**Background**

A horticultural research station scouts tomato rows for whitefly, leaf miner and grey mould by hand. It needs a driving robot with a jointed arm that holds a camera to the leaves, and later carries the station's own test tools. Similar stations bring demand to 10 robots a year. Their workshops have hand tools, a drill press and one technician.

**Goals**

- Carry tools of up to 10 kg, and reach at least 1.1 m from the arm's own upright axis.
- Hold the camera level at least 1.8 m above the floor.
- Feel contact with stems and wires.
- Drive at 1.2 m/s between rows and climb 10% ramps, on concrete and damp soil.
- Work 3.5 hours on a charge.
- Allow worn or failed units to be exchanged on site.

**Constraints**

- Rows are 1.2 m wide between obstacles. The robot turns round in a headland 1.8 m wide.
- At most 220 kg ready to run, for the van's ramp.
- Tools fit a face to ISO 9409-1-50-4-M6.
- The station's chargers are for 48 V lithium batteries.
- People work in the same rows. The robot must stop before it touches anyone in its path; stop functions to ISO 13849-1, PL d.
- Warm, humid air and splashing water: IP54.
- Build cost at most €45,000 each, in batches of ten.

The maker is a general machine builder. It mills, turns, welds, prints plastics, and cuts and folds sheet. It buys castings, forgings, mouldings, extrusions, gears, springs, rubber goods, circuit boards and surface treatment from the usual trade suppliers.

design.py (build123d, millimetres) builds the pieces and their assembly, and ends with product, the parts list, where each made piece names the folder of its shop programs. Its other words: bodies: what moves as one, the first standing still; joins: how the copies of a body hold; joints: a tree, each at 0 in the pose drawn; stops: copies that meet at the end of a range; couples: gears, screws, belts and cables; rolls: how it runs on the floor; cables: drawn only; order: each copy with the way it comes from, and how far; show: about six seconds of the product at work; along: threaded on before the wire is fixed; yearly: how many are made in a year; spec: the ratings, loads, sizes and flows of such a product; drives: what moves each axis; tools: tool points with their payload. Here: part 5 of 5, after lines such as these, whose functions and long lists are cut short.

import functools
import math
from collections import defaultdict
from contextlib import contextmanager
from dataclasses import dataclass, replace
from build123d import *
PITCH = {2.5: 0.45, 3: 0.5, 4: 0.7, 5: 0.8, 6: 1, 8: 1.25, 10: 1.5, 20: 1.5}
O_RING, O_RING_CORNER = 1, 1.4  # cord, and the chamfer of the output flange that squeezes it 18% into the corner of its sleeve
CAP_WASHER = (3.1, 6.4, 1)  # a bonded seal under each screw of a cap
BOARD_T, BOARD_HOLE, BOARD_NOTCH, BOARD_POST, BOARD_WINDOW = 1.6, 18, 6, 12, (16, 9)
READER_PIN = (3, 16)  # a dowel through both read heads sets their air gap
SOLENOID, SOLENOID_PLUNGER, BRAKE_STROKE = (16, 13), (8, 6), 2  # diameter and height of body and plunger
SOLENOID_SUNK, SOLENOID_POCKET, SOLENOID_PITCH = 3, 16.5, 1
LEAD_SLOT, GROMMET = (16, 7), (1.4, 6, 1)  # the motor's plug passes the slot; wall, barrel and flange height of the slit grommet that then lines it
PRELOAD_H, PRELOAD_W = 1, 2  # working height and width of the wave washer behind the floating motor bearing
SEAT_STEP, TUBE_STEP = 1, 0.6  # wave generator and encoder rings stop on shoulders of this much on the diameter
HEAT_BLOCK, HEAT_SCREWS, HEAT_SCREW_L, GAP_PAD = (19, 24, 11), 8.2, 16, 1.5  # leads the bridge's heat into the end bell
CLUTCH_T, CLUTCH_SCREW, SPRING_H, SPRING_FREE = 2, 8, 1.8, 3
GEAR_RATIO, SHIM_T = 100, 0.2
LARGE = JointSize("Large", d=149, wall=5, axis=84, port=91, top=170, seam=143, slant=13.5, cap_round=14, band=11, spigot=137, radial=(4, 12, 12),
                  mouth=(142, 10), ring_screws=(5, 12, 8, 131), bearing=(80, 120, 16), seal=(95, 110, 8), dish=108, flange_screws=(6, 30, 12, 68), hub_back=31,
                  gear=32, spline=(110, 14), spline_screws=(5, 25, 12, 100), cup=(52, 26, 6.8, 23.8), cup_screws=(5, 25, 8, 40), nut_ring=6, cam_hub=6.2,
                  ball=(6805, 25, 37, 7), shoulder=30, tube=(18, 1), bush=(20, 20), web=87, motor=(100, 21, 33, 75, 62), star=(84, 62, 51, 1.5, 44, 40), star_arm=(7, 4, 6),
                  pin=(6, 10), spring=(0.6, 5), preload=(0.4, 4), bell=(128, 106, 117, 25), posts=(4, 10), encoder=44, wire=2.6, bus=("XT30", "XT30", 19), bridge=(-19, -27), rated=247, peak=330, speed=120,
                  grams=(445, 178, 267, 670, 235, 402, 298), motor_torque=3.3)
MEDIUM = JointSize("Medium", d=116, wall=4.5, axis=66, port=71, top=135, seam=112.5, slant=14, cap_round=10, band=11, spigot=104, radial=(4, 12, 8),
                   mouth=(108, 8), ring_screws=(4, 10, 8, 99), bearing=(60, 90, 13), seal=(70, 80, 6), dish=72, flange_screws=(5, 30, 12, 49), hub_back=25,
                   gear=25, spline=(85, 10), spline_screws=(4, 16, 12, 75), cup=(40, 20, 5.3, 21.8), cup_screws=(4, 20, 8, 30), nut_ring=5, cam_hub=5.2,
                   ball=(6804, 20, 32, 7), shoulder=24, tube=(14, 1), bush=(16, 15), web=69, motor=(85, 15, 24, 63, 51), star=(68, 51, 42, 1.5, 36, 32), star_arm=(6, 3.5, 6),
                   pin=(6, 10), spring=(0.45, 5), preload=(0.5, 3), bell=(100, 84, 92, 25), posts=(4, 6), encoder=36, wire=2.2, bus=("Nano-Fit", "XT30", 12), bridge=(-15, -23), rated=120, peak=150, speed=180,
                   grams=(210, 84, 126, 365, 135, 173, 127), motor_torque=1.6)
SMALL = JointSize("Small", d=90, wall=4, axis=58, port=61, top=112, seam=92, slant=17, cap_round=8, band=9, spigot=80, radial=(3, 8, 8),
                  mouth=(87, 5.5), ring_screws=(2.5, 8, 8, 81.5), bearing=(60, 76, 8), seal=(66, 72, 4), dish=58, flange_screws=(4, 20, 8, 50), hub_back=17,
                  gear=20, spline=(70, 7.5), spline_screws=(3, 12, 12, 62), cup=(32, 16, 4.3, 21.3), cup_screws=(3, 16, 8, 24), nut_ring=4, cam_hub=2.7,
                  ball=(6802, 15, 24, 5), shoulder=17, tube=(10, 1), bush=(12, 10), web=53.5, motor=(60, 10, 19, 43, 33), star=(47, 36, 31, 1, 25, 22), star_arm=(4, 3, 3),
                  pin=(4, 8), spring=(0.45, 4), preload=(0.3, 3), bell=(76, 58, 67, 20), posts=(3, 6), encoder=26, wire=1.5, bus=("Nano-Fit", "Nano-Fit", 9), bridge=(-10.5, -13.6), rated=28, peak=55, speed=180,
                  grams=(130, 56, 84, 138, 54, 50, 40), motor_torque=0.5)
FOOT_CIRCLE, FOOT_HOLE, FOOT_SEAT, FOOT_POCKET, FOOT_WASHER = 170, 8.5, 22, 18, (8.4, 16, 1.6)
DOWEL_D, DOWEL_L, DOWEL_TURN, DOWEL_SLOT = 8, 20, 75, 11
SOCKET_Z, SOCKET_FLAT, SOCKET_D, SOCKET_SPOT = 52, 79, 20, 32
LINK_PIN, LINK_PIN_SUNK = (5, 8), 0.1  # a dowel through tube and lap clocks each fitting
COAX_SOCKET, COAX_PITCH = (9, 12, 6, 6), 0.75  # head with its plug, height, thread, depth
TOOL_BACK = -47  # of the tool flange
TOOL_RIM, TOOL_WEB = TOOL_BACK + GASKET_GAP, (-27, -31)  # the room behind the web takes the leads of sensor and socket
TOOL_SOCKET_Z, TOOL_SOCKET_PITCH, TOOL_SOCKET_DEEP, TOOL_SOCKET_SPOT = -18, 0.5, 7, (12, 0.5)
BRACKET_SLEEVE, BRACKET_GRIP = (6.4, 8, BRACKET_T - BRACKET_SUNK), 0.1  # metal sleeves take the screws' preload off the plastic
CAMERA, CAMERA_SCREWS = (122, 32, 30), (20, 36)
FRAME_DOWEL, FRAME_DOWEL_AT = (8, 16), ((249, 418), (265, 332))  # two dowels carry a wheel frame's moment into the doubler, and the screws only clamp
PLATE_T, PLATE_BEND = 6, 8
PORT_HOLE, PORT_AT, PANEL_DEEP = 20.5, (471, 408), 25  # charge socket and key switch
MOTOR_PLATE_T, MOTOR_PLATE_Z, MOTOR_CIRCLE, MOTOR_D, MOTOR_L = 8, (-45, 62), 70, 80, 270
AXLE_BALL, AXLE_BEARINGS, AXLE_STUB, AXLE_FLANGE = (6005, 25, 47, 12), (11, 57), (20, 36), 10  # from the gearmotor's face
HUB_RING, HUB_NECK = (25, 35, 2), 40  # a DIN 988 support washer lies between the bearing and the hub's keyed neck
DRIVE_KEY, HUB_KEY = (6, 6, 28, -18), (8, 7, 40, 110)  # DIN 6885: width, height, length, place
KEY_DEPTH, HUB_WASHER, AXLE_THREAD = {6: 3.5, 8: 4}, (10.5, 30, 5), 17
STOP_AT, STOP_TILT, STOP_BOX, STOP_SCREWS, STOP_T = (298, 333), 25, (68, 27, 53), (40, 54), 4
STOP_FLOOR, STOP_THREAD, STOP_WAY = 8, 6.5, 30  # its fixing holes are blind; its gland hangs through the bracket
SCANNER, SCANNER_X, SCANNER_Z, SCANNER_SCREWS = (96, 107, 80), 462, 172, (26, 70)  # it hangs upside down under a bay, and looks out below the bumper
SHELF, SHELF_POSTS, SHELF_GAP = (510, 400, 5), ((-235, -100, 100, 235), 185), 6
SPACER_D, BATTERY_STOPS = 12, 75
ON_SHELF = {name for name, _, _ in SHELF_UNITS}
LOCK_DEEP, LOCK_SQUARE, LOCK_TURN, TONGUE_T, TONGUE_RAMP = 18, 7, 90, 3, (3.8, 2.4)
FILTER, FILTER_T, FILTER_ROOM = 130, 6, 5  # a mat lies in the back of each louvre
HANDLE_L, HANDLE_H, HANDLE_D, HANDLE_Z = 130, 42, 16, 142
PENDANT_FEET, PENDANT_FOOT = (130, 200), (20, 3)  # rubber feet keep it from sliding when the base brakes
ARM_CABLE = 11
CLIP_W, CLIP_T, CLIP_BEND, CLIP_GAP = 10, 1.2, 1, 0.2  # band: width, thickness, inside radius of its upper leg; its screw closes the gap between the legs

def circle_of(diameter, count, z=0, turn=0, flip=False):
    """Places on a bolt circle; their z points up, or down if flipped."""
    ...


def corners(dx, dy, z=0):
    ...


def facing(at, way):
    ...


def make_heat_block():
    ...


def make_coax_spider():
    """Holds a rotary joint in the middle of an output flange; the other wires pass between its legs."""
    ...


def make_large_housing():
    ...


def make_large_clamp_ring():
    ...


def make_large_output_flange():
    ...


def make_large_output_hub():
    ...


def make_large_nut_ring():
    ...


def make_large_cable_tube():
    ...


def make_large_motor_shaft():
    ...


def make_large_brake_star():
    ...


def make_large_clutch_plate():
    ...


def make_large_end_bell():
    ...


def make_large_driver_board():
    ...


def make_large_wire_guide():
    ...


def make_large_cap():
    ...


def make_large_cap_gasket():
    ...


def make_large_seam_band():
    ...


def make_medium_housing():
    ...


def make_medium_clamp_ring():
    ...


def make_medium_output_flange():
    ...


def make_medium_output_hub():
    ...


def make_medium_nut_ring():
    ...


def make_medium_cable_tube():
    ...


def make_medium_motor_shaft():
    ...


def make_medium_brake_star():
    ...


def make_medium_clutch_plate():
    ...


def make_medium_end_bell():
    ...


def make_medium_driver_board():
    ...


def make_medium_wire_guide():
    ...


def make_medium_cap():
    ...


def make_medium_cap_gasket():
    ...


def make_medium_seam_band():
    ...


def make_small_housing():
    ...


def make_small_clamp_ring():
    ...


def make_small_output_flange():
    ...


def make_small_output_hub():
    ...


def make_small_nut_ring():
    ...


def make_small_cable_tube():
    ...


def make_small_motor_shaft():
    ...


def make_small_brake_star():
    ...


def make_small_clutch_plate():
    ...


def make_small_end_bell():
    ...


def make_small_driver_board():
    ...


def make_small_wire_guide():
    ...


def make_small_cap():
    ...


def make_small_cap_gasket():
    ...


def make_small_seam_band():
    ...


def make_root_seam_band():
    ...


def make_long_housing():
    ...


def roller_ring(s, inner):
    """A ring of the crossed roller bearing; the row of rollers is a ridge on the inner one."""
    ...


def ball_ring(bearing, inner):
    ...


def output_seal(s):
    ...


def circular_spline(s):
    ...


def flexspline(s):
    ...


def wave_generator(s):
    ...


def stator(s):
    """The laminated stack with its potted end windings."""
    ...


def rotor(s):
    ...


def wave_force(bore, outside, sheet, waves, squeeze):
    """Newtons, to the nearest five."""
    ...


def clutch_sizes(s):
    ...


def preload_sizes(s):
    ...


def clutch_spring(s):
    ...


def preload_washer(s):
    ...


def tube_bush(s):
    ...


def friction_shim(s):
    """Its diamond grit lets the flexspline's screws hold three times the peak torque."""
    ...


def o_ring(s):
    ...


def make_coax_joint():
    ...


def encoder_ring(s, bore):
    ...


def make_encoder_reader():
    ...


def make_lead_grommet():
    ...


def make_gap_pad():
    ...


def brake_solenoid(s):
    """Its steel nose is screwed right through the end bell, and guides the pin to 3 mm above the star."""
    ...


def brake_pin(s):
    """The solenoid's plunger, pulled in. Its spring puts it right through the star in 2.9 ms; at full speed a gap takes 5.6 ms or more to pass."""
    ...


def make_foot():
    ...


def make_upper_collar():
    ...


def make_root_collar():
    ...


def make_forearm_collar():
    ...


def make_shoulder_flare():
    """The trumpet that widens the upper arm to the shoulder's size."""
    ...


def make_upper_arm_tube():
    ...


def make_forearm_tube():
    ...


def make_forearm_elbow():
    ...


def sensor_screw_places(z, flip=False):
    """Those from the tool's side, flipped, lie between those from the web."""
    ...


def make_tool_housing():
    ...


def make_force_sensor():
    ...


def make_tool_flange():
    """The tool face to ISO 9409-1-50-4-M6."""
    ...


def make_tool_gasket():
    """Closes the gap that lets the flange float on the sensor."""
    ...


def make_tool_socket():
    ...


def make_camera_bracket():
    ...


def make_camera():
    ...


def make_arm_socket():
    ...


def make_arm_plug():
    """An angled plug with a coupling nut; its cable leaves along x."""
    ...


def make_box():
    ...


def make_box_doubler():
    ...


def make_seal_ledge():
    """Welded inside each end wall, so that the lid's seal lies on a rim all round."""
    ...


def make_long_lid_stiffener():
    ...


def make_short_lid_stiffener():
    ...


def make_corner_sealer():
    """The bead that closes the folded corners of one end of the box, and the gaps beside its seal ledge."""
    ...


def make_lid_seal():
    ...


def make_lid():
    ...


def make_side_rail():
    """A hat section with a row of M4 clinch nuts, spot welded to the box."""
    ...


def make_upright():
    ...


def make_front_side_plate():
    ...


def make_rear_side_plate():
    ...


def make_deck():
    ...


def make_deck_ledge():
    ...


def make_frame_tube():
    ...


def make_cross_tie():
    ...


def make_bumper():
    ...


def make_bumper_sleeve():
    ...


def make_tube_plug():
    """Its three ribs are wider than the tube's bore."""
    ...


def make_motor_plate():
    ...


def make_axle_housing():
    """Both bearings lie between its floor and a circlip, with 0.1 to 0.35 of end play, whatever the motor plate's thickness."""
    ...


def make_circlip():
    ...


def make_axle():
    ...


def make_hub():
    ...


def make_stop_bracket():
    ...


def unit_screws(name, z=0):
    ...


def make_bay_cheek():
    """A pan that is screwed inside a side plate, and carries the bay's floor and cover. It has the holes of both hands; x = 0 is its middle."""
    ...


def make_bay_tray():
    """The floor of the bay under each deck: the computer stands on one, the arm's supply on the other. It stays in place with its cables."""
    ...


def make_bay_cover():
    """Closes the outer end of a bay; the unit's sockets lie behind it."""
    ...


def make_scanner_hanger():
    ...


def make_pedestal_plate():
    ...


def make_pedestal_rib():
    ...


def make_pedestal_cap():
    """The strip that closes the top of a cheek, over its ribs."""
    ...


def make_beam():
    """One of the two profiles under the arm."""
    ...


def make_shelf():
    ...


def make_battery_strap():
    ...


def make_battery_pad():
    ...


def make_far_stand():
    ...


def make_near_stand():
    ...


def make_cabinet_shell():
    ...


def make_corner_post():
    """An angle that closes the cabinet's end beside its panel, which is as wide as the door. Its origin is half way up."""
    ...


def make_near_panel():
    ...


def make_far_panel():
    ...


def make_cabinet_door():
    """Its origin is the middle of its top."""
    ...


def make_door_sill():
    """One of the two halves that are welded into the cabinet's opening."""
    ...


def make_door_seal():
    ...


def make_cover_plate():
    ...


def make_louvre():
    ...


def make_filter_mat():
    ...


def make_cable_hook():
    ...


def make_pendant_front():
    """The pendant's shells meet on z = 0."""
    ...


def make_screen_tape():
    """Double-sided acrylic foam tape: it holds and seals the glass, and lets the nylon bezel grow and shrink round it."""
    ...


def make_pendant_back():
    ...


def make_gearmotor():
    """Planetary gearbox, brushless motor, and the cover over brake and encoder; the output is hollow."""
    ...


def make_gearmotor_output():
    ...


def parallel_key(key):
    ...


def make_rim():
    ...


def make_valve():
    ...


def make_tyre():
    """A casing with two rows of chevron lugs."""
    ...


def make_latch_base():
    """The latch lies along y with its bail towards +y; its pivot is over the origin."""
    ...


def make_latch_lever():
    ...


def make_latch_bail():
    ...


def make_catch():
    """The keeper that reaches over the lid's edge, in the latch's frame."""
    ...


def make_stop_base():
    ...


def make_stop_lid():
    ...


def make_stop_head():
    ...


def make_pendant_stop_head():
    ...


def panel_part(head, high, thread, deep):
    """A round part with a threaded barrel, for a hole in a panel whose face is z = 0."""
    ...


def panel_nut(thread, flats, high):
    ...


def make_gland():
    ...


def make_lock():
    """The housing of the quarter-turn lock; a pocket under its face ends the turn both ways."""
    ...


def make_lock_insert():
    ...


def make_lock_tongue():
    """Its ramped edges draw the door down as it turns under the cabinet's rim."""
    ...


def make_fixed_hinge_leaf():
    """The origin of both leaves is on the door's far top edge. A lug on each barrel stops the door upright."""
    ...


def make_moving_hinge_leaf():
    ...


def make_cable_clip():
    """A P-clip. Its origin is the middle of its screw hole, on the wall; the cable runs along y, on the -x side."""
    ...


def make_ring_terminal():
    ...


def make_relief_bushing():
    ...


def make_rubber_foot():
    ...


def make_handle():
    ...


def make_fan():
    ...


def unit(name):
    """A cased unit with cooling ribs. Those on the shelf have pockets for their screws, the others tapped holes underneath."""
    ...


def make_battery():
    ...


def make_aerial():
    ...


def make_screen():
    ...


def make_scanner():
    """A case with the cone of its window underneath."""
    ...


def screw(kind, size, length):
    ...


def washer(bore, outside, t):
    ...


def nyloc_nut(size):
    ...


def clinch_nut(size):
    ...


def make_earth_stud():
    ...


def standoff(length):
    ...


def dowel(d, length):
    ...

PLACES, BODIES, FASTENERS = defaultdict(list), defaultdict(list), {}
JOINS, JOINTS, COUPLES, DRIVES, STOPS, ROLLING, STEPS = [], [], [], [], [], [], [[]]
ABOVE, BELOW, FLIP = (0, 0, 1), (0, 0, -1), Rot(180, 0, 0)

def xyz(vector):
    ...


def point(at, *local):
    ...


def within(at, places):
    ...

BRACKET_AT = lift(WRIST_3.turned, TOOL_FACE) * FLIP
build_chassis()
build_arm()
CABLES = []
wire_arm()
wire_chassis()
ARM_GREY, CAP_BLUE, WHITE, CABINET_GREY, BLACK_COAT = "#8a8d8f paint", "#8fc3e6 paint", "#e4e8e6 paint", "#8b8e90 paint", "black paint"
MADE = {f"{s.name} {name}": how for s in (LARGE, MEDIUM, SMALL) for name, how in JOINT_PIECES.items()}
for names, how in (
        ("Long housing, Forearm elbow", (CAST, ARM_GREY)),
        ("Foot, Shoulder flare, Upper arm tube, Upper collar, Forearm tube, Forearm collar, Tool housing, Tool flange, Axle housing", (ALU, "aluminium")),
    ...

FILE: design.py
def bought(name, material, finish, grams, *threads):
    return {"bought": name, "material": material, "finish": finish, "grams": grams, **({"threads": list(threads)} if threads else {})}


def thread(male, d, length, at=Location(), pitch=None):
    """A thread that runs down from a place."""
    return {"male": male, "d": d, "pitch": pitch or PITCH[d], "from": xyz(at.position), "to": point(at, 0, 0, -length)}


def tappings(d, length, places):
    return [thread(False, d, length, at) for at in within(Location(), places)]


def solenoid_name(s):
    return f"tubular pull solenoid 48 V 1.4 W held, 68 ohm, pulls 4 N at stroke {BRAKE_STROKE} when overdriven, 2 N return spring, pin {s.pin[0]}"


def joint_units(s):
    spline, cup, cam, stator_grams, rotor_grams, outer, inner = s.grams
    gear = f"strain wave reducer, high-torque cup component set {s.gear}, {GEAR_RATIO} to 1, solid wave generator bored {s.ball[1] - SEAT_STEP} H6"
    motor = f"frameless torque motor {s.motor[0]} x {s.motor[1]}, 48 V, {s.motor_torque} N m"
    bearing = "crossed roller bearing {} x {} x {}, split outer ring".format(*s.bearing)
    wave = "wave spring washer {1:g} x {0:g} x {2}, {3} waves, free height {4}, {5} N at {6}"
    spring, preload = (wave.format(*sizes, free, wave_force(*sizes, free - high), high) for sizes, free, high in ((clutch_sizes(s), SPRING_FREE, SPRING_H), (preload_sizes(s), 2 * PRELOAD_H, PRELOAD_H)))
    units = {"circular spline": bought(gear, "cast iron", "grey steel", spline), "flexspline": bought(gear, "alloy steel", "steel", cup),
             "wave generator": bought(gear, "bearing steel", "steel", cam),
             "stator": bought(motor, "laminated silicon steel", "copper", stator_grams), "rotor": bought(motor, "steel ring with neodymium magnets", "nickel", rotor_grams),
             "output bearing outer ring": bought(bearing, "bearing steel", "steel", outer), "output bearing inner ring": bought(bearing, "bearing steel", "steel", inner),
             "motor bearing outer ring": {"bought": f"BEARING {s.ball[0]}"}, "motor bearing inner ring": {"bought": f"BEARING {s.ball[0]}"},
             "output seal": bought("slim shaft seal {} x {} x {}".format(*s.seal), "rubber NBR", "black rubber", round(s.seal[1] * s.seal[2] / 30)),
             "motor encoder ring": bought(f"magnetic encoder ring {s.encoder} x {s.ball[1] - SEAT_STEP}, incremental", "ferrite on aluminium", "dark grey plastic", round(s.encoder / 4)),
             "output encoder ring": bought(f"magnetic encoder ring {s.encoder} x {s.tube[0] - TUBE_STEP}, absolute", "ferrite on aluminium", "dark grey plastic", round(s.encoder / 4)),
             "clutch spring": bought(spring, "spring steel", "steel", round(s.star[1] * s.spring[0] * (s.star[1] - s.star[2]) / 90, 1)),
             "preload washer": bought(preload, "spring steel", "steel", round(s.ball[2] * s.preload[0] / 22, 1)),
             "friction shim": bought("diamond friction shim {} x {} x {}".format(*s.cup[:2], SHIM_T), "spring steel", "nickel", round(s.cup[0] ** 2 / 1200, 1)),
             "tube bush": bought("wrapped composite bush {} x {} x {}".format(s.tube[0], *s.bush), "steel, lined with bronze and PTFE", "steel", round(s.tube[0] * s.bush[1] / 40, 1)),
             "O-ring": {"bought": f"ORING {s.spigot - 2 * O_RING}x{O_RING}"},
             "brake pin": bought(solenoid_name(s), "hardened steel", "steel", round(0.9 * s.pin[0], 1))}
    return {f"{s.name} {name}": entry for name, entry in units.items()}


GEARMOTOR_NAME = "brushless planetary gear motor 80 mm, 48 V 400 W, 40 to 1, with encoder and power-off brake, IP65"
WHEEL_NAME, STOP_NAME, LATCH_NAME = "wheel 14 x 6.50-6 with chevron tyre", "enclosed emergency stop button in a yellow box, 2 NC, 24 V 3 A", "toggle latch 90 x 38, wire bail"
CONNECTOR_NAME, PENDANT_STOP_NAME = "circular hybrid connector M23, 30 A, with signal and coax contacts, angled plug", "emergency stop button 16 mm, 2 NC"
LOCK_NAME, HINGE_NAME = "quarter-turn cabinet lock M20 with friction ring", "corner torque hinge 44, 4 N m, with 90 degree stop"
UNIT_NAMES = {"Wheel driver": ("two-channel brushless motor driver 48 V 2 x 30 A, CAN, with two-channel safe torque off and safely limited speed, and brake outputs on a 24 V supply of their own", 450),
              "Brake relay": ("safety relay unit, two force-guided relays in series, 24 V 6 A, with feedback contact", 130),
              "Contactor": ("DC contactor 48 V 100 A with mirror contact, coil 24 V", 420),
              "Precharge resistor": ("aluminium-cased precharge resistor 47 ohm 50 W", 40),
              "Safety controller": ("safety controller 24 V 4 W, category 3 PL d, with two-channel stop, scanner and interlock inputs, monitored reset, contactor feedback, timed outputs and Ethernet", 380),
              "Fuse block": ("fuse block 58 V with minus bar and fuses of 60, 30 and 5 A", 240), "Converter": ("DC converter 48 V to 24 V 200 W", 280),
              "Network switch": ("Ethernet switch, 5 ports, 24 V 3 W", 160), "Computer": ("fanless vision computer 24 V 60 W with radio, IP65", 2300),
              "Arm supply": ("potted DC converter 36 to 60 V in, 48 V 750 W out, IP67, with soft start, current limit and thermal cut-out", 2100),
              "Arm controller": ("motion controller 48 V, CAN with 120 ohm termination, with two-channel safety input and safe interlock output, power switch, 15 A electronic fuse, "
                                 "brake chopper on its output and 24 V pendant port", 1300),
              "Brake resistor": ("aluminium-cased brake resistor 4.7 ohm 300 W, with thermal cut-out", 620),
              "Camera interface": ("coax camera to Ethernet converter 24 V 8 W, with 12 V power over coax and a second port", 260)}
BLACK_SCREWS = ("Button screw M6x45",)
BOUGHT = {
    **{name: {"bought": standard, "finish": "blackened steel" if name in BLACK_SCREWS else "zinc steel"} for name, standard in FASTENERS.items()},
    **{name: entry for s in (LARGE, MEDIUM, SMALL) for name, entry in joint_units(s).items()},
    **{name: bought(what, "aluminium", "dark grey paint", grams, *tappings(4, 9, [Pos(at) * FLIP for at in unit_screws(name) if name not in ON_SHELF]))
       for name, (what, grams) in UNIT_NAMES.items()},
    **{f"Standoff {n}": bought(f"male-female hexagon standoff M3 x {n} + 6", "brass", "brass", round(0.2 * n + 0.3, 1), thread(True, 3, 6),
                               thread(False, 3, min(6, n - 0.5), Pos(0, 0, n))) for n in (6, 10, BOARD_POST)},
    **{f"Panel nut M{d}": bought(f"panel nut M{d} x 0.75", "brass", "nickel", round(d / 7, 1), thread(False, d, 2.5, FLIP, 0.75)) for d in (8, 12, 16)},
    "Encoder reader": bought("magnetic encoder read head 3.3 V", "epoxy", "black plastic", 2),
    "Reader pin": {"bought": "ISO2338 {}x{}".format(*READER_PIN)},
    **{name: bought(solenoid_name(s), "steel", "zinc steel", 16, thread(True, s.pin[1], s.solenoid_z - s.rear_z, pitch=SOLENOID_PITCH))
       for name, s in (("Brake solenoid", LARGE), ("Small brake solenoid", SMALL))},
    "Coax joint": bought("miniature coax rotary joint (slip ring), 50 ohm, to 3 GHz, 1 A, with snap sockets", "brass", "nickel", 3.5),
    "Sealing washer": bought("bonded sealing washer M3, {} x {} x {}".format(*CAP_WASHER), "stainless steel 304", "steel", 0.2),
    "Laser scanner": bought("safety laser scanner 24 V 4 W, PL d, 3 m protective field, two safe outputs, IP65", "aluminium", "black paint", 670,
                            *tappings(5, 8, corners(*SCANNER_SCREWS))),
    "Force sensor": bought("six-axis force and torque sensor, 200 N, 20 N m, 48 V, CAN with 120 ohm termination", "aluminium", "aluminium", 140,
                           *tappings(4, 10, sensor_screw_places(TOOL_WEB[1]) + sensor_screw_places(TOOL_BACK, flip=True))),
    "Tool socket": bought("M8 panel socket, 8 poles, IP67, with flying leads", "brass", "nickel", 6, thread(True, 8, TOOL_SOCKET_DEEP, pitch=TOOL_SOCKET_PITCH)),
    "Camera": bought("inspection camera with lens, 12 V 3 W over coax", "aluminium", "black paint", 180, *tappings(3, 6, [facing((0, 0, z), (-1, 0, 0)) for z in CAMERA_SCREWS])),
    "Arm socket": bought(CONNECTOR_NAME, "zinc", "nickel", 45, thread(True, SOCKET_D, 14)),
    "Arm plug": bought(CONNECTOR_NAME, "zinc", "black plastic", 140),
    "Dowel": {"bought": f"ISO2338 {DOWEL_D}x{DOWEL_L}"},
    "Frame dowel": {"bought": "ISO2338 {}x{}".format(*FRAME_DOWEL), "finish": "blackened steel"},
    "Washer M8": {"bought": "ISO7089 M8"},
    "Bracket sleeve": bought("compression limiter {} x {} x {}".format(*BRACKET_SLEEVE), "brass", "brass", 0.8),
    "Link pin": {"bought": "ISO2338 {}x{}".format(*LINK_PIN)},
    "Lead grommet": bought("slit oval rubber grommet for a {} x {} slot".format(*LEAD_SLOT), "rubber EPDM", "black rubber", 0.4),
    "Gap pad": bought("self-adhesive insulating thermal gap pad {} x {} x {}, 3 W/mK".format(*HEAT_BLOCK[:2], GAP_PAD), "silicone", "blue rubber", 2),
    "Camera socket": bought("sealed snap-on coax bulkhead socket M6 x 0.75, 50 ohm, with its plug", "brass", "nickel", 5, thread(True, *COAX_SOCKET[2:], pitch=COAX_PITCH)),
    "Tube plug": bought("ribbed end plug for round tube 40 x 2", "TPE", "black plastic", 8),
    "Corner sealer": bought("polyurethane seam sealer", "rubber PU", "#e4e8e6 rubber", 11),
    "Ring terminal": bought("bare ring terminal 4 mm2, M5", "copper, tinned", "tin", 1.5),
    "Strain relief bush": bought("strain relief bushing, hole 14 x 12.6, round cord 8", "PA6", "black plastic", 2),
    "Cable clip": bought(f"nylon P-clip {ARM_CABLE} mm, {CLIP_W} wide, M4, black", "PA6", "black plastic", 0.9),
    "Rubber foot": {"bought": "FOOT {}x{}".format(*PENDANT_FOOT)},
    "Circlip": {**bought("bore circlip DIN 472 47 x 1.75", "spring steel", "blackened steel", 7.5), "flexible": True},
    "Support washer": bought("support washer DIN 988 S {} x {} x {}".format(*HUB_RING), "spring steel", "steel", 7),
    "Hub washer": bought("hardened shaft end washer {} x {} x {}".format(*HUB_WASHER), "steel C45", "zinc steel", 24),
    "Spacer": bought("aluminium spacer 12 x 6.4 x 6", "aluminium", "aluminium", 1.3),
    "Drive key": bought("parallel key DIN 6885 A {} x {} x {}".format(*DRIVE_KEY), "steel C45", "steel", 8),
    "Hub key": bought("parallel key DIN 6885 A {} x {} x {}".format(*HUB_KEY), "steel C45", "steel", 17),
    "Wheel bearing outer ring": {"bought": f"BEARING {AXLE_BALL[0]}"},  # all ball bearings are the sealed 2RS kind
    "Wheel bearing inner ring": {"bought": f"BEARING {AXLE_BALL[0]}"},
    "Gearmotor": bought(GEARMOTOR_NAME, "steel and aluminium", BLACK_COAT, 4900, *tappings(6, 16, circle_of(MOTOR_CIRCLE, 4, 0, 45))),
    "Gearmotor output": bought(GEARMOTOR_NAME, "steel C45", "steel", 510),
    "Rim": bought(WHEEL_NAME, "steel", "#c4c7c9 paint", 1700),
    "Tyre": bought(WHEEL_NAME, "rubber", "#33322f rubber", 2600),
    "Valve": bought(WHEEL_NAME, "rubber", "black rubber", 10),
    "Battery": bought("lithium iron phosphate battery 48 V 40 Ah, with management board, protection, thermistors, precharge, fused charge port and on-off input", "steel case", "dark grey paint", 20500),
    "Cable gland": bought("cable gland M20 x 1.5, IP68", "PA6", "black plastic", 9, thread(True, 20, 9)),
    "Lock nut M20": bought("panel nut M20 x 1.5", "brass", "nickel", 4, thread(False, 20, 3, FLIP)),
    "Charge socket": bought("panel socket M20 with cap, 2 poles, 60 V 20 A", "PA6", "grey plastic", 35, thread(True, 20, PANEL_DEEP)),
    "Key switch": bought("key switch M20, off, on and sprung reset, 2 poles, 60 V 2 A", "zinc", "chrome", 45, thread(True, 20, PANEL_DEEP)),
    "Aerial": bought("whip aerial 2.4 GHz, M8 panel mount", "TPE", "black plastic", 20, thread(True, 8, PLATE_T + 4, pitch=0.75)),
    "Blanking plug": bought("blanking plug M8 x 0.75", "PA6", "black plastic", 1, thread(True, 8, PLATE_T + 4, pitch=0.75)),
    "Stop station base": bought(STOP_NAME, "ABS", "grey plastic", 71, *tappings(4, STOP_THREAD, [Pos(at) * FLIP for at in corners(*STOP_SCREWS)]),
                                thread(False, 20, STOP_FLOOR, FLIP)),
    "Stop station lid": bought(STOP_NAME, "ABS", "#f0c814 plastic", 54),
    "Stop station head": bought(STOP_NAME, "PA6", "#d8281e plastic", 14),
    "Latch base": bought(LATCH_NAME, "stainless steel 304", "steel", 16),
    "Latch lever": bought(LATCH_NAME, "stainless steel 304", "steel", 22),
    "Latch bail": bought(LATCH_NAME, "stainless steel 304", "steel", 13),
    "Latch catch": bought("toggle catch plate, angled", "stainless steel 304", "steel", 12),
    "Filter mat": bought("fan filter mat G3 {0} x {0} x {1}".format(FILTER, FILTER_T), "foam", "black rubber", 3),
    "Fan": bought("axial fan 120 x 120 x 25, 48 V 4 W", "PBT", "black plastic", 150),
    "Handle": bought("bow handle 130, M5", "PA6-GF30", "black plastic", 70, *tappings(5, 12, [facing((0, y * HANDLE_L / 2, 0), (1, 0, 0)) for y in (-1, 1)])),
    "Lock": bought(LOCK_NAME, "zinc", "dark grey paint", 32, thread(True, 20, LOCK_DEEP - 0.3)),
    "Lock insert": bought(LOCK_NAME, "zinc", "chrome", 16, thread(False, 5, 9, Pos(0, 0, 0.2 - LOCK_DEEP - TONGUE_T) * FLIP)),
    "Lock tongue": bought("cabinet lock tongue 60", "steel", "zinc steel", 25),
    "Fixed hinge leaf": bought(HINGE_NAME, "zinc", "dark grey paint", 70),
    "Moving hinge leaf": bought(HINGE_NAME, "zinc", "dark grey paint", 65),
    "Touch screen": bought("12.1 inch touch screen module 24 V 12 W, with its controller", "glass", "#1d2a33 plastic", 650),
    "Pendant stop button": bought(PENDANT_STOP_NAME, "PA6", "#f0c814 plastic", 15, thread(True, 16, 14, pitch=0.75)),
    "Pendant stop head": bought(PENDANT_STOP_NAME, "PA6", "#e8401e plastic", 8),
    "Power button": bought("push button 12 mm, 24 V 2 A", "stainless steel 304", "steel", 8, thread(True, 12, 12, pitch=0.75)),
}


def copies(name, piece):
    return [at * piece for at in PLACES[name]]


if __name__ == "__main__":
    assembly = Compound(children=[
        *copies("Box", make_box()),  # Box
        *copies("Seal ledge", make_seal_ledge()),  # Seal ledge
        *copies("Corner sealer", make_corner_sealer()),  # Corner sealer
        *copies("Box doubler", make_box_doubler()),  # Box doubler
        *copies("Frame dowel", dowel(*FRAME_DOWEL)),  # Frame dowel
        *copies("Side rail", make_side_rail()),  # Side rail
        *copies("Upright", make_upright()),  # Upright
        *copies("Spacer", washer(6.4, SPACER_D, SHELF_GAP)),  # Spacer
        *copies("Shelf", make_shelf()),  # Shelf
        *copies("Wheel driver", unit("Wheel driver")),  # Wheel driver
        *copies("Contactor", unit("Contactor")),  # Contactor
        *copies("Fuse block", unit("Fuse block")),  # Fuse block
        *copies("Converter", unit("Converter")),  # Converter
        *copies("Network switch", unit("Network switch")),  # Network switch
        *copies("Safety controller", unit("Safety controller")),  # Safety controller
        *copies("Precharge resistor", unit("Precharge resistor")),  # Precharge resistor
        *copies("Brake relay", unit("Brake relay")),  # Brake relay
        *copies("Cable gland", make_gland()),  # Cable gland
        *copies("Lock nut M20", panel_nut(20, 24, 3)),  # Lock nut M20
        *copies("Front side plate", make_front_side_plate()),  # Front side plate
        *copies("Frame tube", make_frame_tube()),  # Frame tube
        *copies("Motor plate", make_motor_plate()),  # Motor plate
        *copies("Deck ledge", make_deck_ledge()),  # Deck ledge
        *copies("Stop bracket", make_stop_bracket()),  # Stop bracket
        *copies("Gearmotor", make_gearmotor()),  # Gearmotor
        *copies("Gearmotor output", make_gearmotor_output()),  # Gearmotor output
        *copies("Axle", make_axle()),  # Axle
        *copies("Wheel bearing outer ring", ball_ring(AXLE_BALL, inner=False)),  # Wheel bearing outer ring
        *copies("Wheel bearing inner ring", ball_ring(AXLE_BALL, inner=True)),  # Wheel bearing inner ring
        *copies("Axle housing", make_axle_housing()),  # Axle housing
        *copies("Circlip", make_circlip()),  # Circlip
        *copies("Support washer", washer(*HUB_RING)),  # Support washer
        *copies("Drive key", parallel_key(DRIVE_KEY)),  # Drive key
        *copies("Hub key", parallel_key(HUB_KEY)),  # Hub key
        *copies("Hub", make_hub()),  # Hub
        *copies("Hub washer", washer(*HUB_WASHER)),  # Hub washer

        *copies("Rear side plate", make_rear_side_plate()),  # Rear side plate
        *copies("Cross tie", make_cross_tie()),  # Cross tie
        *copies("Bay tray", make_bay_tray()),  # Bay tray
        *copies("Bay cheek", make_bay_cheek()),  # Bay cheek
        *copies("Bay cover", make_bay_cover()),  # Bay cover
        *copies("Scanner hanger", make_scanner_hanger()),  # Scanner hanger
        *copies("Laser scanner", make_scanner()),  # Laser scanner
        *copies("Ring terminal", make_ring_terminal()),  # Ring terminal
        *copies("Computer", unit("Computer")),  # Computer
        *copies("Camera interface", unit("Camera interface")),  # Camera interface
        *copies("Charge socket", panel_part(32, 12, 20, PANEL_DEEP)),  # Charge socket
        *copies("Key switch", panel_part(28, 8, 20, PANEL_DEEP)),  # Key switch
        *copies("Deck", make_deck()),  # Deck
        *copies("Aerial", make_aerial()),  # Aerial
        *copies("Panel nut M8", panel_nut(8, 11, 2.5)),  # Panel nut M8
        *copies("Blanking plug", panel_part(14, 2, 8, PLATE_T + 4)),  # Blanking plug
        *copies("Bumper", make_bumper()),  # Bumper
        *copies("Bumper sleeve", make_bumper_sleeve()),  # Bumper sleeve
        *copies("Tube plug", make_tube_plug()),  # Tube plug
        *copies("Beam", make_beam()),  # Beam
        *copies("Pedestal plate", make_pedestal_plate()),  # Pedestal plate
        *copies("Pedestal rib", make_pedestal_rib()),  # Pedestal rib
        *copies("Pedestal cap", make_pedestal_cap()),  # Pedestal cap
        *copies("Stop station base", make_stop_base()),  # Stop station base
        *copies("Stop station lid", make_stop_lid()),  # Stop station lid
        *copies("Stop station head", make_stop_head()),  # Stop station head
        *copies("Tyre", make_tyre()),  # Tyre
        *copies("Rim", make_rim()),  # Rim
        *copies("Valve", make_valve()),  # Valve
        *copies("Battery", make_battery()),  # Battery
        *copies("Battery strap", make_battery_strap()),  # Battery strap
        *copies("Battery pad", make_battery_pad()),  # Battery pad
        *copies("Lid", make_lid()),  # Lid
        *copies("Lid seal", make_lid_seal()),  # Lid seal
        *copies("Short lid stiffener", make_short_lid_stiffener()),  # Short lid stiffener
        *copies("Long lid stiffener", make_long_lid_stiffener()),  # Long lid stiffener
        *copies("Latch catch", make_catch()),  # Latch catch
        *copies("Latch base", make_latch_base()),  # Latch base
        *copies("Latch lever", make_latch_lever()),  # Latch lever
        *copies("Latch bail", make_latch_bail()),  # Latch bail
        *copies("Near stand", make_near_stand()),  # Near stand
        *copies("Far stand", make_far_stand()),  # Far stand
        *copies("Cabinet shell", make_cabinet_shell()),  # Cabinet shell
        *copies("Near panel", make_near_panel()),  # Near panel
        *copies("Far panel", make_far_panel()),  # Far panel
        *copies("Corner post", make_corner_post()),  # Corner post
        *copies("Door sill", make_door_sill()),  # Door sill
        *copies("Door seal", make_door_seal()),  # Door seal
        *copies("Filter mat", make_filter_mat()),  # Filter mat
        *copies("Louvre", make_louvre()),  # Louvre
        *copies("Fan", make_fan()),  # Fan
        *copies("Cover plate", make_cover_plate()),  # Cover plate
        *copies("Arm supply", unit("Arm supply")),  # Arm supply
        *copies("Arm controller", unit("Arm controller")),  # Arm controller
        *copies("Brake resistor", unit("Brake resistor")),  # Brake resistor
        *copies("Handle", make_handle()),  # Handle
        *copies("Cable hook", make_cable_hook()),  # Cable hook
        *copies("Cable clip", make_cable_clip()),  # Cable clip
        *copies("Cabinet door", make_cabinet_door()),  # Cabinet door
        *copies("Lock", make_lock()),  # Lock
        *copies("Lock insert", make_lock_insert()),  # Lock insert
        *copies("Lock tongue", make_lock_tongue()),  # Lock tongue
        *copies("Fixed hinge leaf", make_fixed_hinge_leaf()),  # Fixed hinge leaf
        *copies("Moving hinge leaf", make_moving_hinge_leaf()),  # Moving hinge leaf
        *copies("Pendant front", make_pendant_front()),  # Pendant front
        *copies("Screen tape", make_screen_tape()),  # Screen tape
        *copies("Touch screen", make_screen()),  # Touch screen
        *copies("Pendant stop button", panel_part(36, 9, 16, 14)),  # Pendant stop button
        *copies("Pendant stop head", make_pendant_stop_head()),  # Pendant stop head
        *copies("Panel nut M16", panel_nut(16, 19, 3)),  # Panel nut M16
        *copies("Power button", panel_part(16, 2, 12, 12)),  # Power button
        *copies("Panel nut M12", panel_nut(12, 15, 2.5)),  # Panel nut M12
        *copies("Pendant back", make_pendant_back()),  # Pendant back
        *copies("Strain relief bush", make_relief_bushing()),  # Strain relief bush
        *copies("Rubber foot", make_rubber_foot()),  # Rubber foot
        *copies("Dowel", dowel(DOWEL_D, DOWEL_L)),  # Dowel
        *copies("Foot", make_foot()),  # Foot
        *copies("Washer M8", washer(*FOOT_WASHER)),  # Washer M8
        *copies("Arm socket", make_arm_socket()),  # Arm socket
        *copies("Arm plug", make_arm_plug()),  # Arm plug
        *copies("Large housing", make_large_housing()),  # Large housing
        *copies("Large motor bearing outer ring", ball_ring(LARGE.ball, inner=False)),  # Large motor bearing outer ring
        *copies("Large motor bearing inner ring", ball_ring(LARGE.ball, inner=True)),  # Large motor bearing inner ring
        *copies("Large stator", stator(LARGE)),  # Large stator
        *copies("Large motor shaft", make_large_motor_shaft()),  # Large motor shaft
        *copies("Large rotor", rotor(LARGE)),  # Large rotor
        *copies("Large clutch spring", clutch_spring(LARGE)),  # Large clutch spring
        *copies("Large brake star", make_large_brake_star()),  # Large brake star
        *copies("Large clutch plate", make_large_clutch_plate()),  # Large clutch plate
        *copies("Large end bell", make_large_end_bell()),  # Large end bell
        *copies("Large preload washer", preload_washer(LARGE)),  # Large preload washer
        *copies("Lead grommet", make_lead_grommet()),  # Lead grommet
        *copies("Large wave generator", wave_generator(LARGE)),  # Large wave generator
        *copies("Large circular spline", circular_spline(LARGE)),  # Large circular spline
        *copies("Large output hub", make_large_output_hub()),  # Large output hub
        *copies("Large cable tube", make_large_cable_tube()),  # Large cable tube
        *copies("Large friction shim", friction_shim(LARGE)),  # Large friction shim
        *copies("Large flexspline", flexspline(LARGE)),  # Large flexspline
        *copies("Large nut ring", make_large_nut_ring()),  # Large nut ring
        *copies("Large output bearing outer ring", roller_ring(LARGE, inner=False)),  # Large output bearing outer ring
        *copies("Large output bearing inner ring", roller_ring(LARGE, inner=True)),  # Large output bearing inner ring
        *copies("Large clamp ring", make_large_clamp_ring()),  # Large clamp ring
        *copies("Large output seal", output_seal(LARGE)),  # Large output seal
        *copies("Large output flange", make_large_output_flange()),  # Large output flange
        *copies("Large tube bush", tube_bush(LARGE)),  # Large tube bush
        *copies("Large motor encoder ring", encoder_ring(LARGE, LARGE.ball[1] - SEAT_STEP)),  # Large motor encoder ring
        *copies("Large output encoder ring", encoder_ring(LARGE, LARGE.tube[0] - TUBE_STEP)),  # Large output encoder ring
        *copies("Encoder reader", make_encoder_reader()),  # Encoder reader
        *copies("Reader pin", dowel(*READER_PIN)),  # Reader pin
        *copies("Coax spider", make_coax_spider()),  # Coax spider
        *copies("Coax joint", make_coax_joint()),  # Coax joint
        *copies("Brake solenoid", brake_solenoid(LARGE)),  # Brake solenoid
        *copies("Large brake pin", brake_pin(LARGE)),  # Large brake pin
        *copies("Heat block", make_heat_block()),  # Heat block
        *copies("Gap pad", make_gap_pad()),  # Gap pad
        *copies("Large driver board", make_large_driver_board()),  # Large driver board
        *copies("Large wire guide", make_large_wire_guide()),  # Large wire guide
        *copies("Large O-ring", o_ring(LARGE)),  # Large O-ring
        *copies("Standoff 10", standoff(10)),  # Standoff 10
        *copies("Large seam band", make_large_seam_band()),  # Large seam band
        *copies("Upper arm tube", make_upper_arm_tube()),  # Upper arm tube
        *copies("Shoulder flare", make_shoulder_flare()),  # Shoulder flare
        *copies("Upper collar", make_upper_collar()),  # Upper collar
        *copies("Medium housing", make_medium_housing()),  # Medium housing
        *copies("Medium motor bearing outer ring", ball_ring(MEDIUM.ball, inner=False)),  # Medium motor bearing outer ring
        *copies("Medium motor bearing inner ring", ball_ring(MEDIUM.ball, inner=True)),  # Medium motor bearing inner ring
        *copies("Medium stator", stator(MEDIUM)),  # Medium stator
        *copies("Medium motor shaft", make_medium_motor_shaft()),  # Medium motor shaft
        *copies("Medium rotor", rotor(MEDIUM)),  # Medium rotor
        *copies("Medium clutch spring", clutch_spring(MEDIUM)),  # Medium clutch spring
        *copies("Medium brake star", make_medium_brake_star()),  # Medium brake star
        *copies("Medium clutch plate", make_medium_clutch_plate()),  # Medium clutch plate
        *copies("Medium preload washer", preload_washer(MEDIUM)),  # Medium preload washer
        *copies("Medium end bell", make_medium_end_bell()),  # Medium end bell
        *copies("Medium wave generator", wave_generator(MEDIUM)),  # Medium wave generator
        *copies("Medium circular spline", circular_spline(MEDIUM)),  # Medium circular spline
        *copies("Medium output hub", make_medium_output_hub()),  # Medium output hub
        *copies("Medium cable tube", make_medium_cable_tube()),  # Medium cable tube
        *copies("Medium friction shim", friction_shim(MEDIUM)),  # Medium friction shim
        *copies("Medium flexspline", flexspline(MEDIUM)),  # Medium flexspline
        *copies("Medium nut ring", make_medium_nut_ring()),  # Medium nut ring
        *copies("Medium output bearing outer ring", roller_ring(MEDIUM, inner=False)),  # Medium output bearing outer ring
        *copies("Medium output bearing inner ring", roller_ring(MEDIUM, inner=True)),  # Medium output bearing inner ring
        *copies("Medium clamp ring", make_medium_clamp_ring()),  # Medium clamp ring
        *copies("Medium output seal", output_seal(MEDIUM)),  # Medium output seal
        *copies("Medium output flange", make_medium_output_flange()),  # Medium output flange
        *copies("Medium tube bush", tube_bush(MEDIUM)),  # Medium tube bush
        *copies("Medium motor encoder ring", encoder_ring(MEDIUM, MEDIUM.ball[1] - SEAT_STEP)),  # Medium motor encoder ring
        *copies("Medium output encoder ring", encoder_ring(MEDIUM, MEDIUM.tube[0] - TUBE_STEP)),  # Medium output encoder ring
        *copies("Medium brake pin", brake_pin(MEDIUM)),  # Medium brake pin
        *copies("Standoff 12", standoff(BOARD_POST)),  # Standoff 12
        *copies("Medium driver board", make_medium_driver_board()),  # Medium driver board
        *copies("Medium wire guide", make_medium_wire_guide()),  # Medium wire guide
        *copies("Medium O-ring", o_ring(MEDIUM)),  # Medium O-ring
        *copies("Standoff 6", standoff(6)),  # Standoff 6
        *copies("Medium seam band", make_medium_seam_band()),  # Medium seam band
        *copies("Forearm elbow", make_forearm_elbow()),  # Forearm elbow
        *copies("Forearm tube", make_forearm_tube()),  # Forearm tube
        *copies("Root collar", make_root_collar()),  # Root collar
        *copies("Root seam band", make_root_seam_band()),  # Root seam band
        *copies("Link pin", dowel(*LINK_PIN)),  # Link pin
        *copies("Camera socket", panel_part(*COAX_SOCKET)),  # Camera socket
        *copies("Forearm collar", make_forearm_collar()),  # Forearm collar
        *copies("Small seam band", make_small_seam_band()),  # Small seam band
        *copies("Small housing", make_small_housing()),  # Small housing
        *copies("Small motor bearing outer ring", ball_ring(SMALL.ball, inner=False)),  # Small motor bearing outer ring
        *copies("Small motor bearing inner ring", ball_ring(SMALL.ball, inner=True)),  # Small motor bearing inner ring
        *copies("Small stator", stator(SMALL)),  # Small stator
        *copies("Small motor shaft", make_small_motor_shaft()),  # Small motor shaft
        *copies("Small rotor", rotor(SMALL)),  # Small rotor
        *copies("Small clutch spring", clutch_spring(SMALL)),  # Small clutch spring
        *copies("Small brake star", make_small_brake_star()),  # Small brake star
        *copies("Small clutch plate", make_small_clutch_plate()),  # Small clutch plate
        *copies("Small preload washer", preload_washer(SMALL)),  # Small preload washer
        *copies("Small end bell", make_small_end_bell()),  # Small end bell
        *copies("Small wave generator", wave_generator(SMALL)),  # Small wave generator
        *copies("Small circular spline", circular_spline(SMALL)),  # Small circular spline
        *copies("Small output hub", make_small_output_hub()),  # Small output hub
        *copies("Small cable tube", make_small_cable_tube()),  # Small cable tube
        *copies("Small friction shim", friction_shim(SMALL)),  # Small friction shim
        *copies("Small flexspline", flexspline(SMALL)),  # Small flexspline
        *copies("Small nut ring", make_small_nut_ring()),  # Small nut ring
        *copies("Small output bearing outer ring", roller_ring(SMALL, inner=False)),  # Small output bearing outer ring
        *copies("Small output bearing inner ring", roller_ring(SMALL, inner=True)),  # Small output bearing inner ring
        *copies("Small clamp ring", make_small_clamp_ring()),  # Small clamp ring
        *copies("Small output seal", output_seal(SMALL)),  # Small output seal
        *copies("Small output flange", make_small_output_flange()),  # Small output flange
        *copies("Small tube bush", tube_bush(SMALL)),  # Small tube bush
        *copies("Small motor encoder ring", encoder_ring(SMALL, SMALL.ball[1] - SEAT_STEP)),  # Small motor encoder ring
        *copies("Small output encoder ring", encoder_ring(SMALL, SMALL.tube[0] - TUBE_STEP)),  # Small output encoder ring
        *copies("Small brake solenoid", brake_solenoid(SMALL)),  # Small brake solenoid
        *copies("Small brake pin", brake_pin(SMALL)),  # Small brake pin
        *copies("Small driver board", make_small_driver_board()),  # Small driver board
        *copies("Small wire guide", make_small_wire_guide()),  # Small wire guide
        *copies("Small O-ring", o_ring(SMALL)),  # Small O-ring
        *copies("Long housing", make_long_housing()),  # Long housing
        *copies("Tool housing", make_tool_housing()),  # Tool housing
        *copies("Force sensor", make_force_sensor()),  # Force sensor
        *copies("Tool gasket", make_tool_gasket()),  # Tool gasket
        *copies("Tool flange", make_tool_flange()),  # Tool flange
        *copies("Tool socket", make_tool_socket()),  # Tool socket
        *copies("Camera bracket", make_camera_bracket()),  # Camera bracket
        *copies("Bracket sleeve", washer(*BRACKET_SLEEVE)),  # Bracket sleeve
        *copies("Camera", make_camera()),  # Camera
        *copies("Large cap gasket", make_large_cap_gasket()),  # Large cap gasket
        *copies("Large cap", make_large_cap()),  # Large cap
        *copies("Medium cap gasket", make_medium_cap_gasket()),  # Medium cap gasket
        *copies("Medium cap", make_medium_cap()),  # Medium cap
        *copies("Small cap gasket", make_small_cap_gasket()),  # Small cap gasket
        *copies("Small cap", make_small_cap()),  # Small cap
        *copies("Sealing washer", washer(*CAP_WASHER)),  # Sealing washer
        *copies("Button screw M2.5x16", screw("ISO7380", 2.5, 16)),  # Button screw M2.5x16
        *copies("Button screw M3x5", screw("ISO7380", 3, 5)),  # Button screw M3x5
        *copies("Button screw M3x6", screw("ISO7380", 3, 6)),  # Button screw M3x6
        *copies("Button screw M3x8", screw("ISO7380", 3, 8)),  # Button screw M3x8
        *copies("Button screw M4x6", screw("ISO7380", 4, 6)),  # Button screw M4x6
        *copies("Button screw M4x8", screw("ISO7380", 4, 8)),  # Button screw M4x8
        *copies("Button screw M4x10", screw("ISO7380", 4, 10)),  # Button screw M4x10
        *copies("Button screw M5x8", screw("ISO7380", 5, 8)),  # Button screw M5x8
        *copies("Button screw M5x10", screw("ISO7380", 5, 10)),  # Button screw M5x10
        *copies("Button screw M5x14", screw("ISO7380", 5, 14)),  # Button screw M5x14
        *copies("Button screw M6x8", screw("ISO7380", 6, 8)),  # Button screw M6x8
        *copies("Button screw M6x14", screw("ISO7380", 6, 14)),  # Button screw M6x14
        *copies("Button screw M6x22", screw("ISO7380", 6, 22)),  # Button screw M6x22
        *copies("Button screw M6x45", screw("ISO7380", 6, 45)),  # Button screw M6x45
        *copies("Button screw M8x16", screw("ISO7380", 8, 16)),  # Button screw M8x16
        *copies("Cap screw M2.5x8", screw("ISO4762", 2.5, 8)),  # Cap screw M2.5x8
        *copies("Cap screw M3x10", screw("ISO4762", 3, 10)),  # Cap screw M3x10
        *copies("Cap screw M3x12", screw("ISO4762", 3, 12)),  # Cap screw M3x12
        *copies("Cap screw M3x16", screw("ISO4762", 3, 16)),  # Cap screw M3x16
        *copies("Cap screw M3x20", screw("ISO4762", 3, 20)),  # Cap screw M3x20
        *copies("Cap screw M3x25", screw("ISO4762", 3, 25)),  # Cap screw M3x25
        *copies("Cap screw M4x8", screw("ISO4762", 4, 8)),  # Cap screw M4x8
        *copies("Cap screw M4x10", screw("ISO4762", 4, 10)),  # Cap screw M4x10
        *copies("Cap screw M4x12", screw("ISO4762", 4, 12)),  # Cap screw M4x12
        *copies("Cap screw M4x16", screw("ISO4762", 4, 16)),  # Cap screw M4x16
        *copies("Cap screw M4x20", screw("ISO4762", 4, 20)),  # Cap screw M4x20
        *copies("Cap screw M5x8", screw("ISO4762", 5, 8)),  # Cap screw M5x8
        *copies("Cap screw M5x12", screw("ISO4762", 5, 12)),  # Cap screw M5x12
        *copies("Cap screw M5x25", screw("ISO4762", 5, 25)),  # Cap screw M5x25
        *copies("Cap screw M5x30", screw("ISO4762", 5, 30)),  # Cap screw M5x30
        *copies("Cap screw M6x12", screw("ISO4762", 6, 12)),  # Cap screw M6x12
        *copies("Cap screw M6x16", screw("ISO4762", 6, 16)),  # Cap screw M6x16
        *copies("Cap screw M6x20", screw("ISO4762", 6, 20)),  # Cap screw M6x20
        *copies("Cap screw M6x30", screw("ISO4762", 6, 30)),  # Cap screw M6x30
        *copies("Cap screw M8x25", screw("ISO4762", 8, 25)),  # Cap screw M8x25
        *copies("Cap screw M8x35", screw("ISO4762", 8, 35)),  # Cap screw M8x35
        *copies("Clinch nut M3", clinch_nut(3)),  # Clinch nut M3
        *copies("Clinch nut M4", clinch_nut(4)),  # Clinch nut M4
        *copies("Clinch nut M6", clinch_nut(6)),  # Clinch nut M6
        *copies("Countersunk screw M3x8", screw("ISO10642", 3, 8)),  # Countersunk screw M3x8
        *copies("Countersunk screw M3x16", screw("ISO10642", 3, 16)),  # Countersunk screw M3x16
        *copies("Countersunk screw M4x12", screw("ISO10642", 4, 12)),  # Countersunk screw M4x12
        *copies("Countersunk screw M4x20", screw("ISO10642", 4, 20)),  # Countersunk screw M4x20
        *copies("Earth stud", make_earth_stud()),  # Earth stud
        *copies("Hexagon bolt M10x16", screw("ISO4017", 10, 16)),  # Hexagon bolt M10x16
        *copies("Hexagon bolt M10x20", screw("ISO4017", 10, 20)),  # Hexagon bolt M10x20
        *copies("Nyloc nut M5", nyloc_nut(5)),  # Nyloc nut M5
        *copies("Nyloc nut M6", nyloc_nut(6)),  # Nyloc nut M6
        *copies("Tapping screw 2.9x9.5", screw("TAPPING", 2.9, 9.5)),  # Tapping screw 2.9x9.5
        *copies("Tapping screw 3.5x32", screw("TAPPING", 3.5, 32)),  # Tapping screw 3.5x32
    ])

product = {
    "name": "Greenhouse scouting robot",
    "yearly": 10,
    "pieces": {**{name: {"folder": name.lower().replace(" ", "_"), "material": material, "finish": finish} for name, (material, finish) in MADE.items()}, **BOUGHT},
    "bodies": dict(BODIES),
    "joins": JOINS,
    "joints": JOINTS,
    "stops": STOPS,
    "couples": COUPLES,
    "drives": DRIVES,
    "rolls": {"along": [-1, 0, 0], "wheels": ROLLING},
    "tools": [{"on": "Tool flange-1", "at": xyz(BRACKET_AT.position), "payload_kg": 10}],
    # Rails
    #   48 V: battery -> fuse block; 60 A -> both contactors in series -> both wheel drivers; 30 A -> arm supply; 5 A -> converter. All return by the block's minus bar.
    #   Charge socket -> the battery's fused charge port. One pole of the key switch turns the battery on and off. There is no mains on board; green wires bond cabinet, door and bays.
    #   24 V, 8 A: converter -> safety controller and both scanners, brake relay, network switch, computer; on through the grey lead to the cabinet, for the pendant and the camera interface.
    #   48 V, 15 A peak and 7 A mean: arm supply -> arm controller and both fans; controller -> arm cable -> foot socket -> red and black wires from board to board,
    #   on XT30 plugs (15 A, 30 A peak) as far as the elbow, and on Nano-Fit plugs (6.5 A) to the wrists, which the controller keeps under 6 A.
    #   The brake chopper stays on the arm's side of the power switch, and takes 640 W at 55 V. The boards hold 1,000 uF between them, and each has a suppressor diode.
    #   12 V and 3.3 V: made on each driver board, for its gate drivers, logic and encoders. 12 V, 3 W: camera interface -> coax -> camera.
    # Loads and inputs
    #   Wheel motors (20 A peak), their encoders and brakes: one orange hybrid cable each, to a channel of the front or rear driver; blue CAN lead to the computer.
    #   Wheel brakes (11 W each): fed only from the 24 V rail, by both contacts of the brake relay and a grey lead to each driver's brake input, never from a driver's link.
    #   Joint motors (22, 18 and 11 A peak in the phases): flat grey lead and MR30 plug (15 A, 30 A peak) to the three-phase bridge of the board under that joint's cap.
    #   Joint brakes: red lead to the board's low-side switch, which gives 0.7 A for 0.1 s, while the motor eases the star off the pin, and then holds at 20% duty.
    #   Without current the pin drops. Encoders: a flat grey lead each to the board; what run-out the output ring has left is mapped against the motor's ring at calibration.
    #   A board stores its joint's turn count when its supply falls; the brake then holds the joint within 1.2 degrees, so the absolute ring finds its place again.
    #   Joint bus: blue pair from board to board, ended by the arm controller and the force sensor. Force sensor: the last wires from the third wrist board; it feeds the tool socket.
    #   Camera: coax through forearm, elbow, shoulder and base to the foot socket, on in the arm cable to the camera interface, and by Ethernet to the computer. Aerials: coax to the computer.
    #   Brake resistor and pendant: their own leads to the arm controller. The pendant's power button is wired to its screen module.
    #   Stop buttons: two channels each to the safety controller, the pendant's through terminals in the cabinet. Scanners: a black lead each, with two safe outputs.
    #   A stop is of category 1. At once the safety controller tells wheel drivers and arm controller, on their grey leads, to brake with the motors: the battery takes the
    #   wheels' energy, and the base stands after 0.4 s and 0.28 m. After 0.4 s, whatever they did, it opens the brake relay, both channels of each driver's safe torque off,
    #   both contactors, and both channels of the arm controller's safety input, which cuts the arm's 48 V. If the ramp fails, the brakes stop the base within 0.8 m in all.
    #   Anything in the field of the leading scanner, which reaches 1.1 m past the bumper at full speed, makes the same stop. Turns on the spot are held to 0.3 m/s.
    #   Travel interlock: the arm controller's safe output, two more cores of its grey lead, is on only while the arm stands still with elbow, wrists and tool over the base's outline.
    #   While either channel is off, the safety controller keeps both wheel drivers, on their grey leads, at their safely limited speed of 0.3 m/s; anything faster makes the same stop.
    #   A stop latches, and is reported to the computer. Only the key, turned to reset, ends it, and only if the feedback contacts of contactors and relay are shut.
    #   The first contactor then closes, the resistor across the second charges the wheel drivers with 1 A, and the second closes a second later.
    "cables": CABLES,
    "order": STEPS[0],
    "show": [{"move": {"roll": 500}, "seconds": 2},
             {"move": {"base": -45, "shoulder": 15, "elbow": 25, "wrist 1": 40, "wrist 2": 40, "wrist 3": 20}, "seconds": 1.5},
             {"move": {"base": -45, "shoulder": -15, "elbow": -30, "wrist 1": -45, "wrist 2": 90, "wrist 3": -20}, "seconds": 1.5},
             {"move": {"base": 120, "shoulder": 10, "elbow": 20, "wrist 1": 30, "wrist 2": 60, "wrist 3": 45}, "seconds": 2},
             {"move": {"roll": 1000, "base": 0, "shoulder": 0, "elbow": 0, "wrist 1": 0, "wrist 2": 0, "wrist 3": 0}, "seconds": 2}],
    "spec": {"grams": 197000,
             "volts": 48, "watts": 400, "run_hours": 3.5},
}
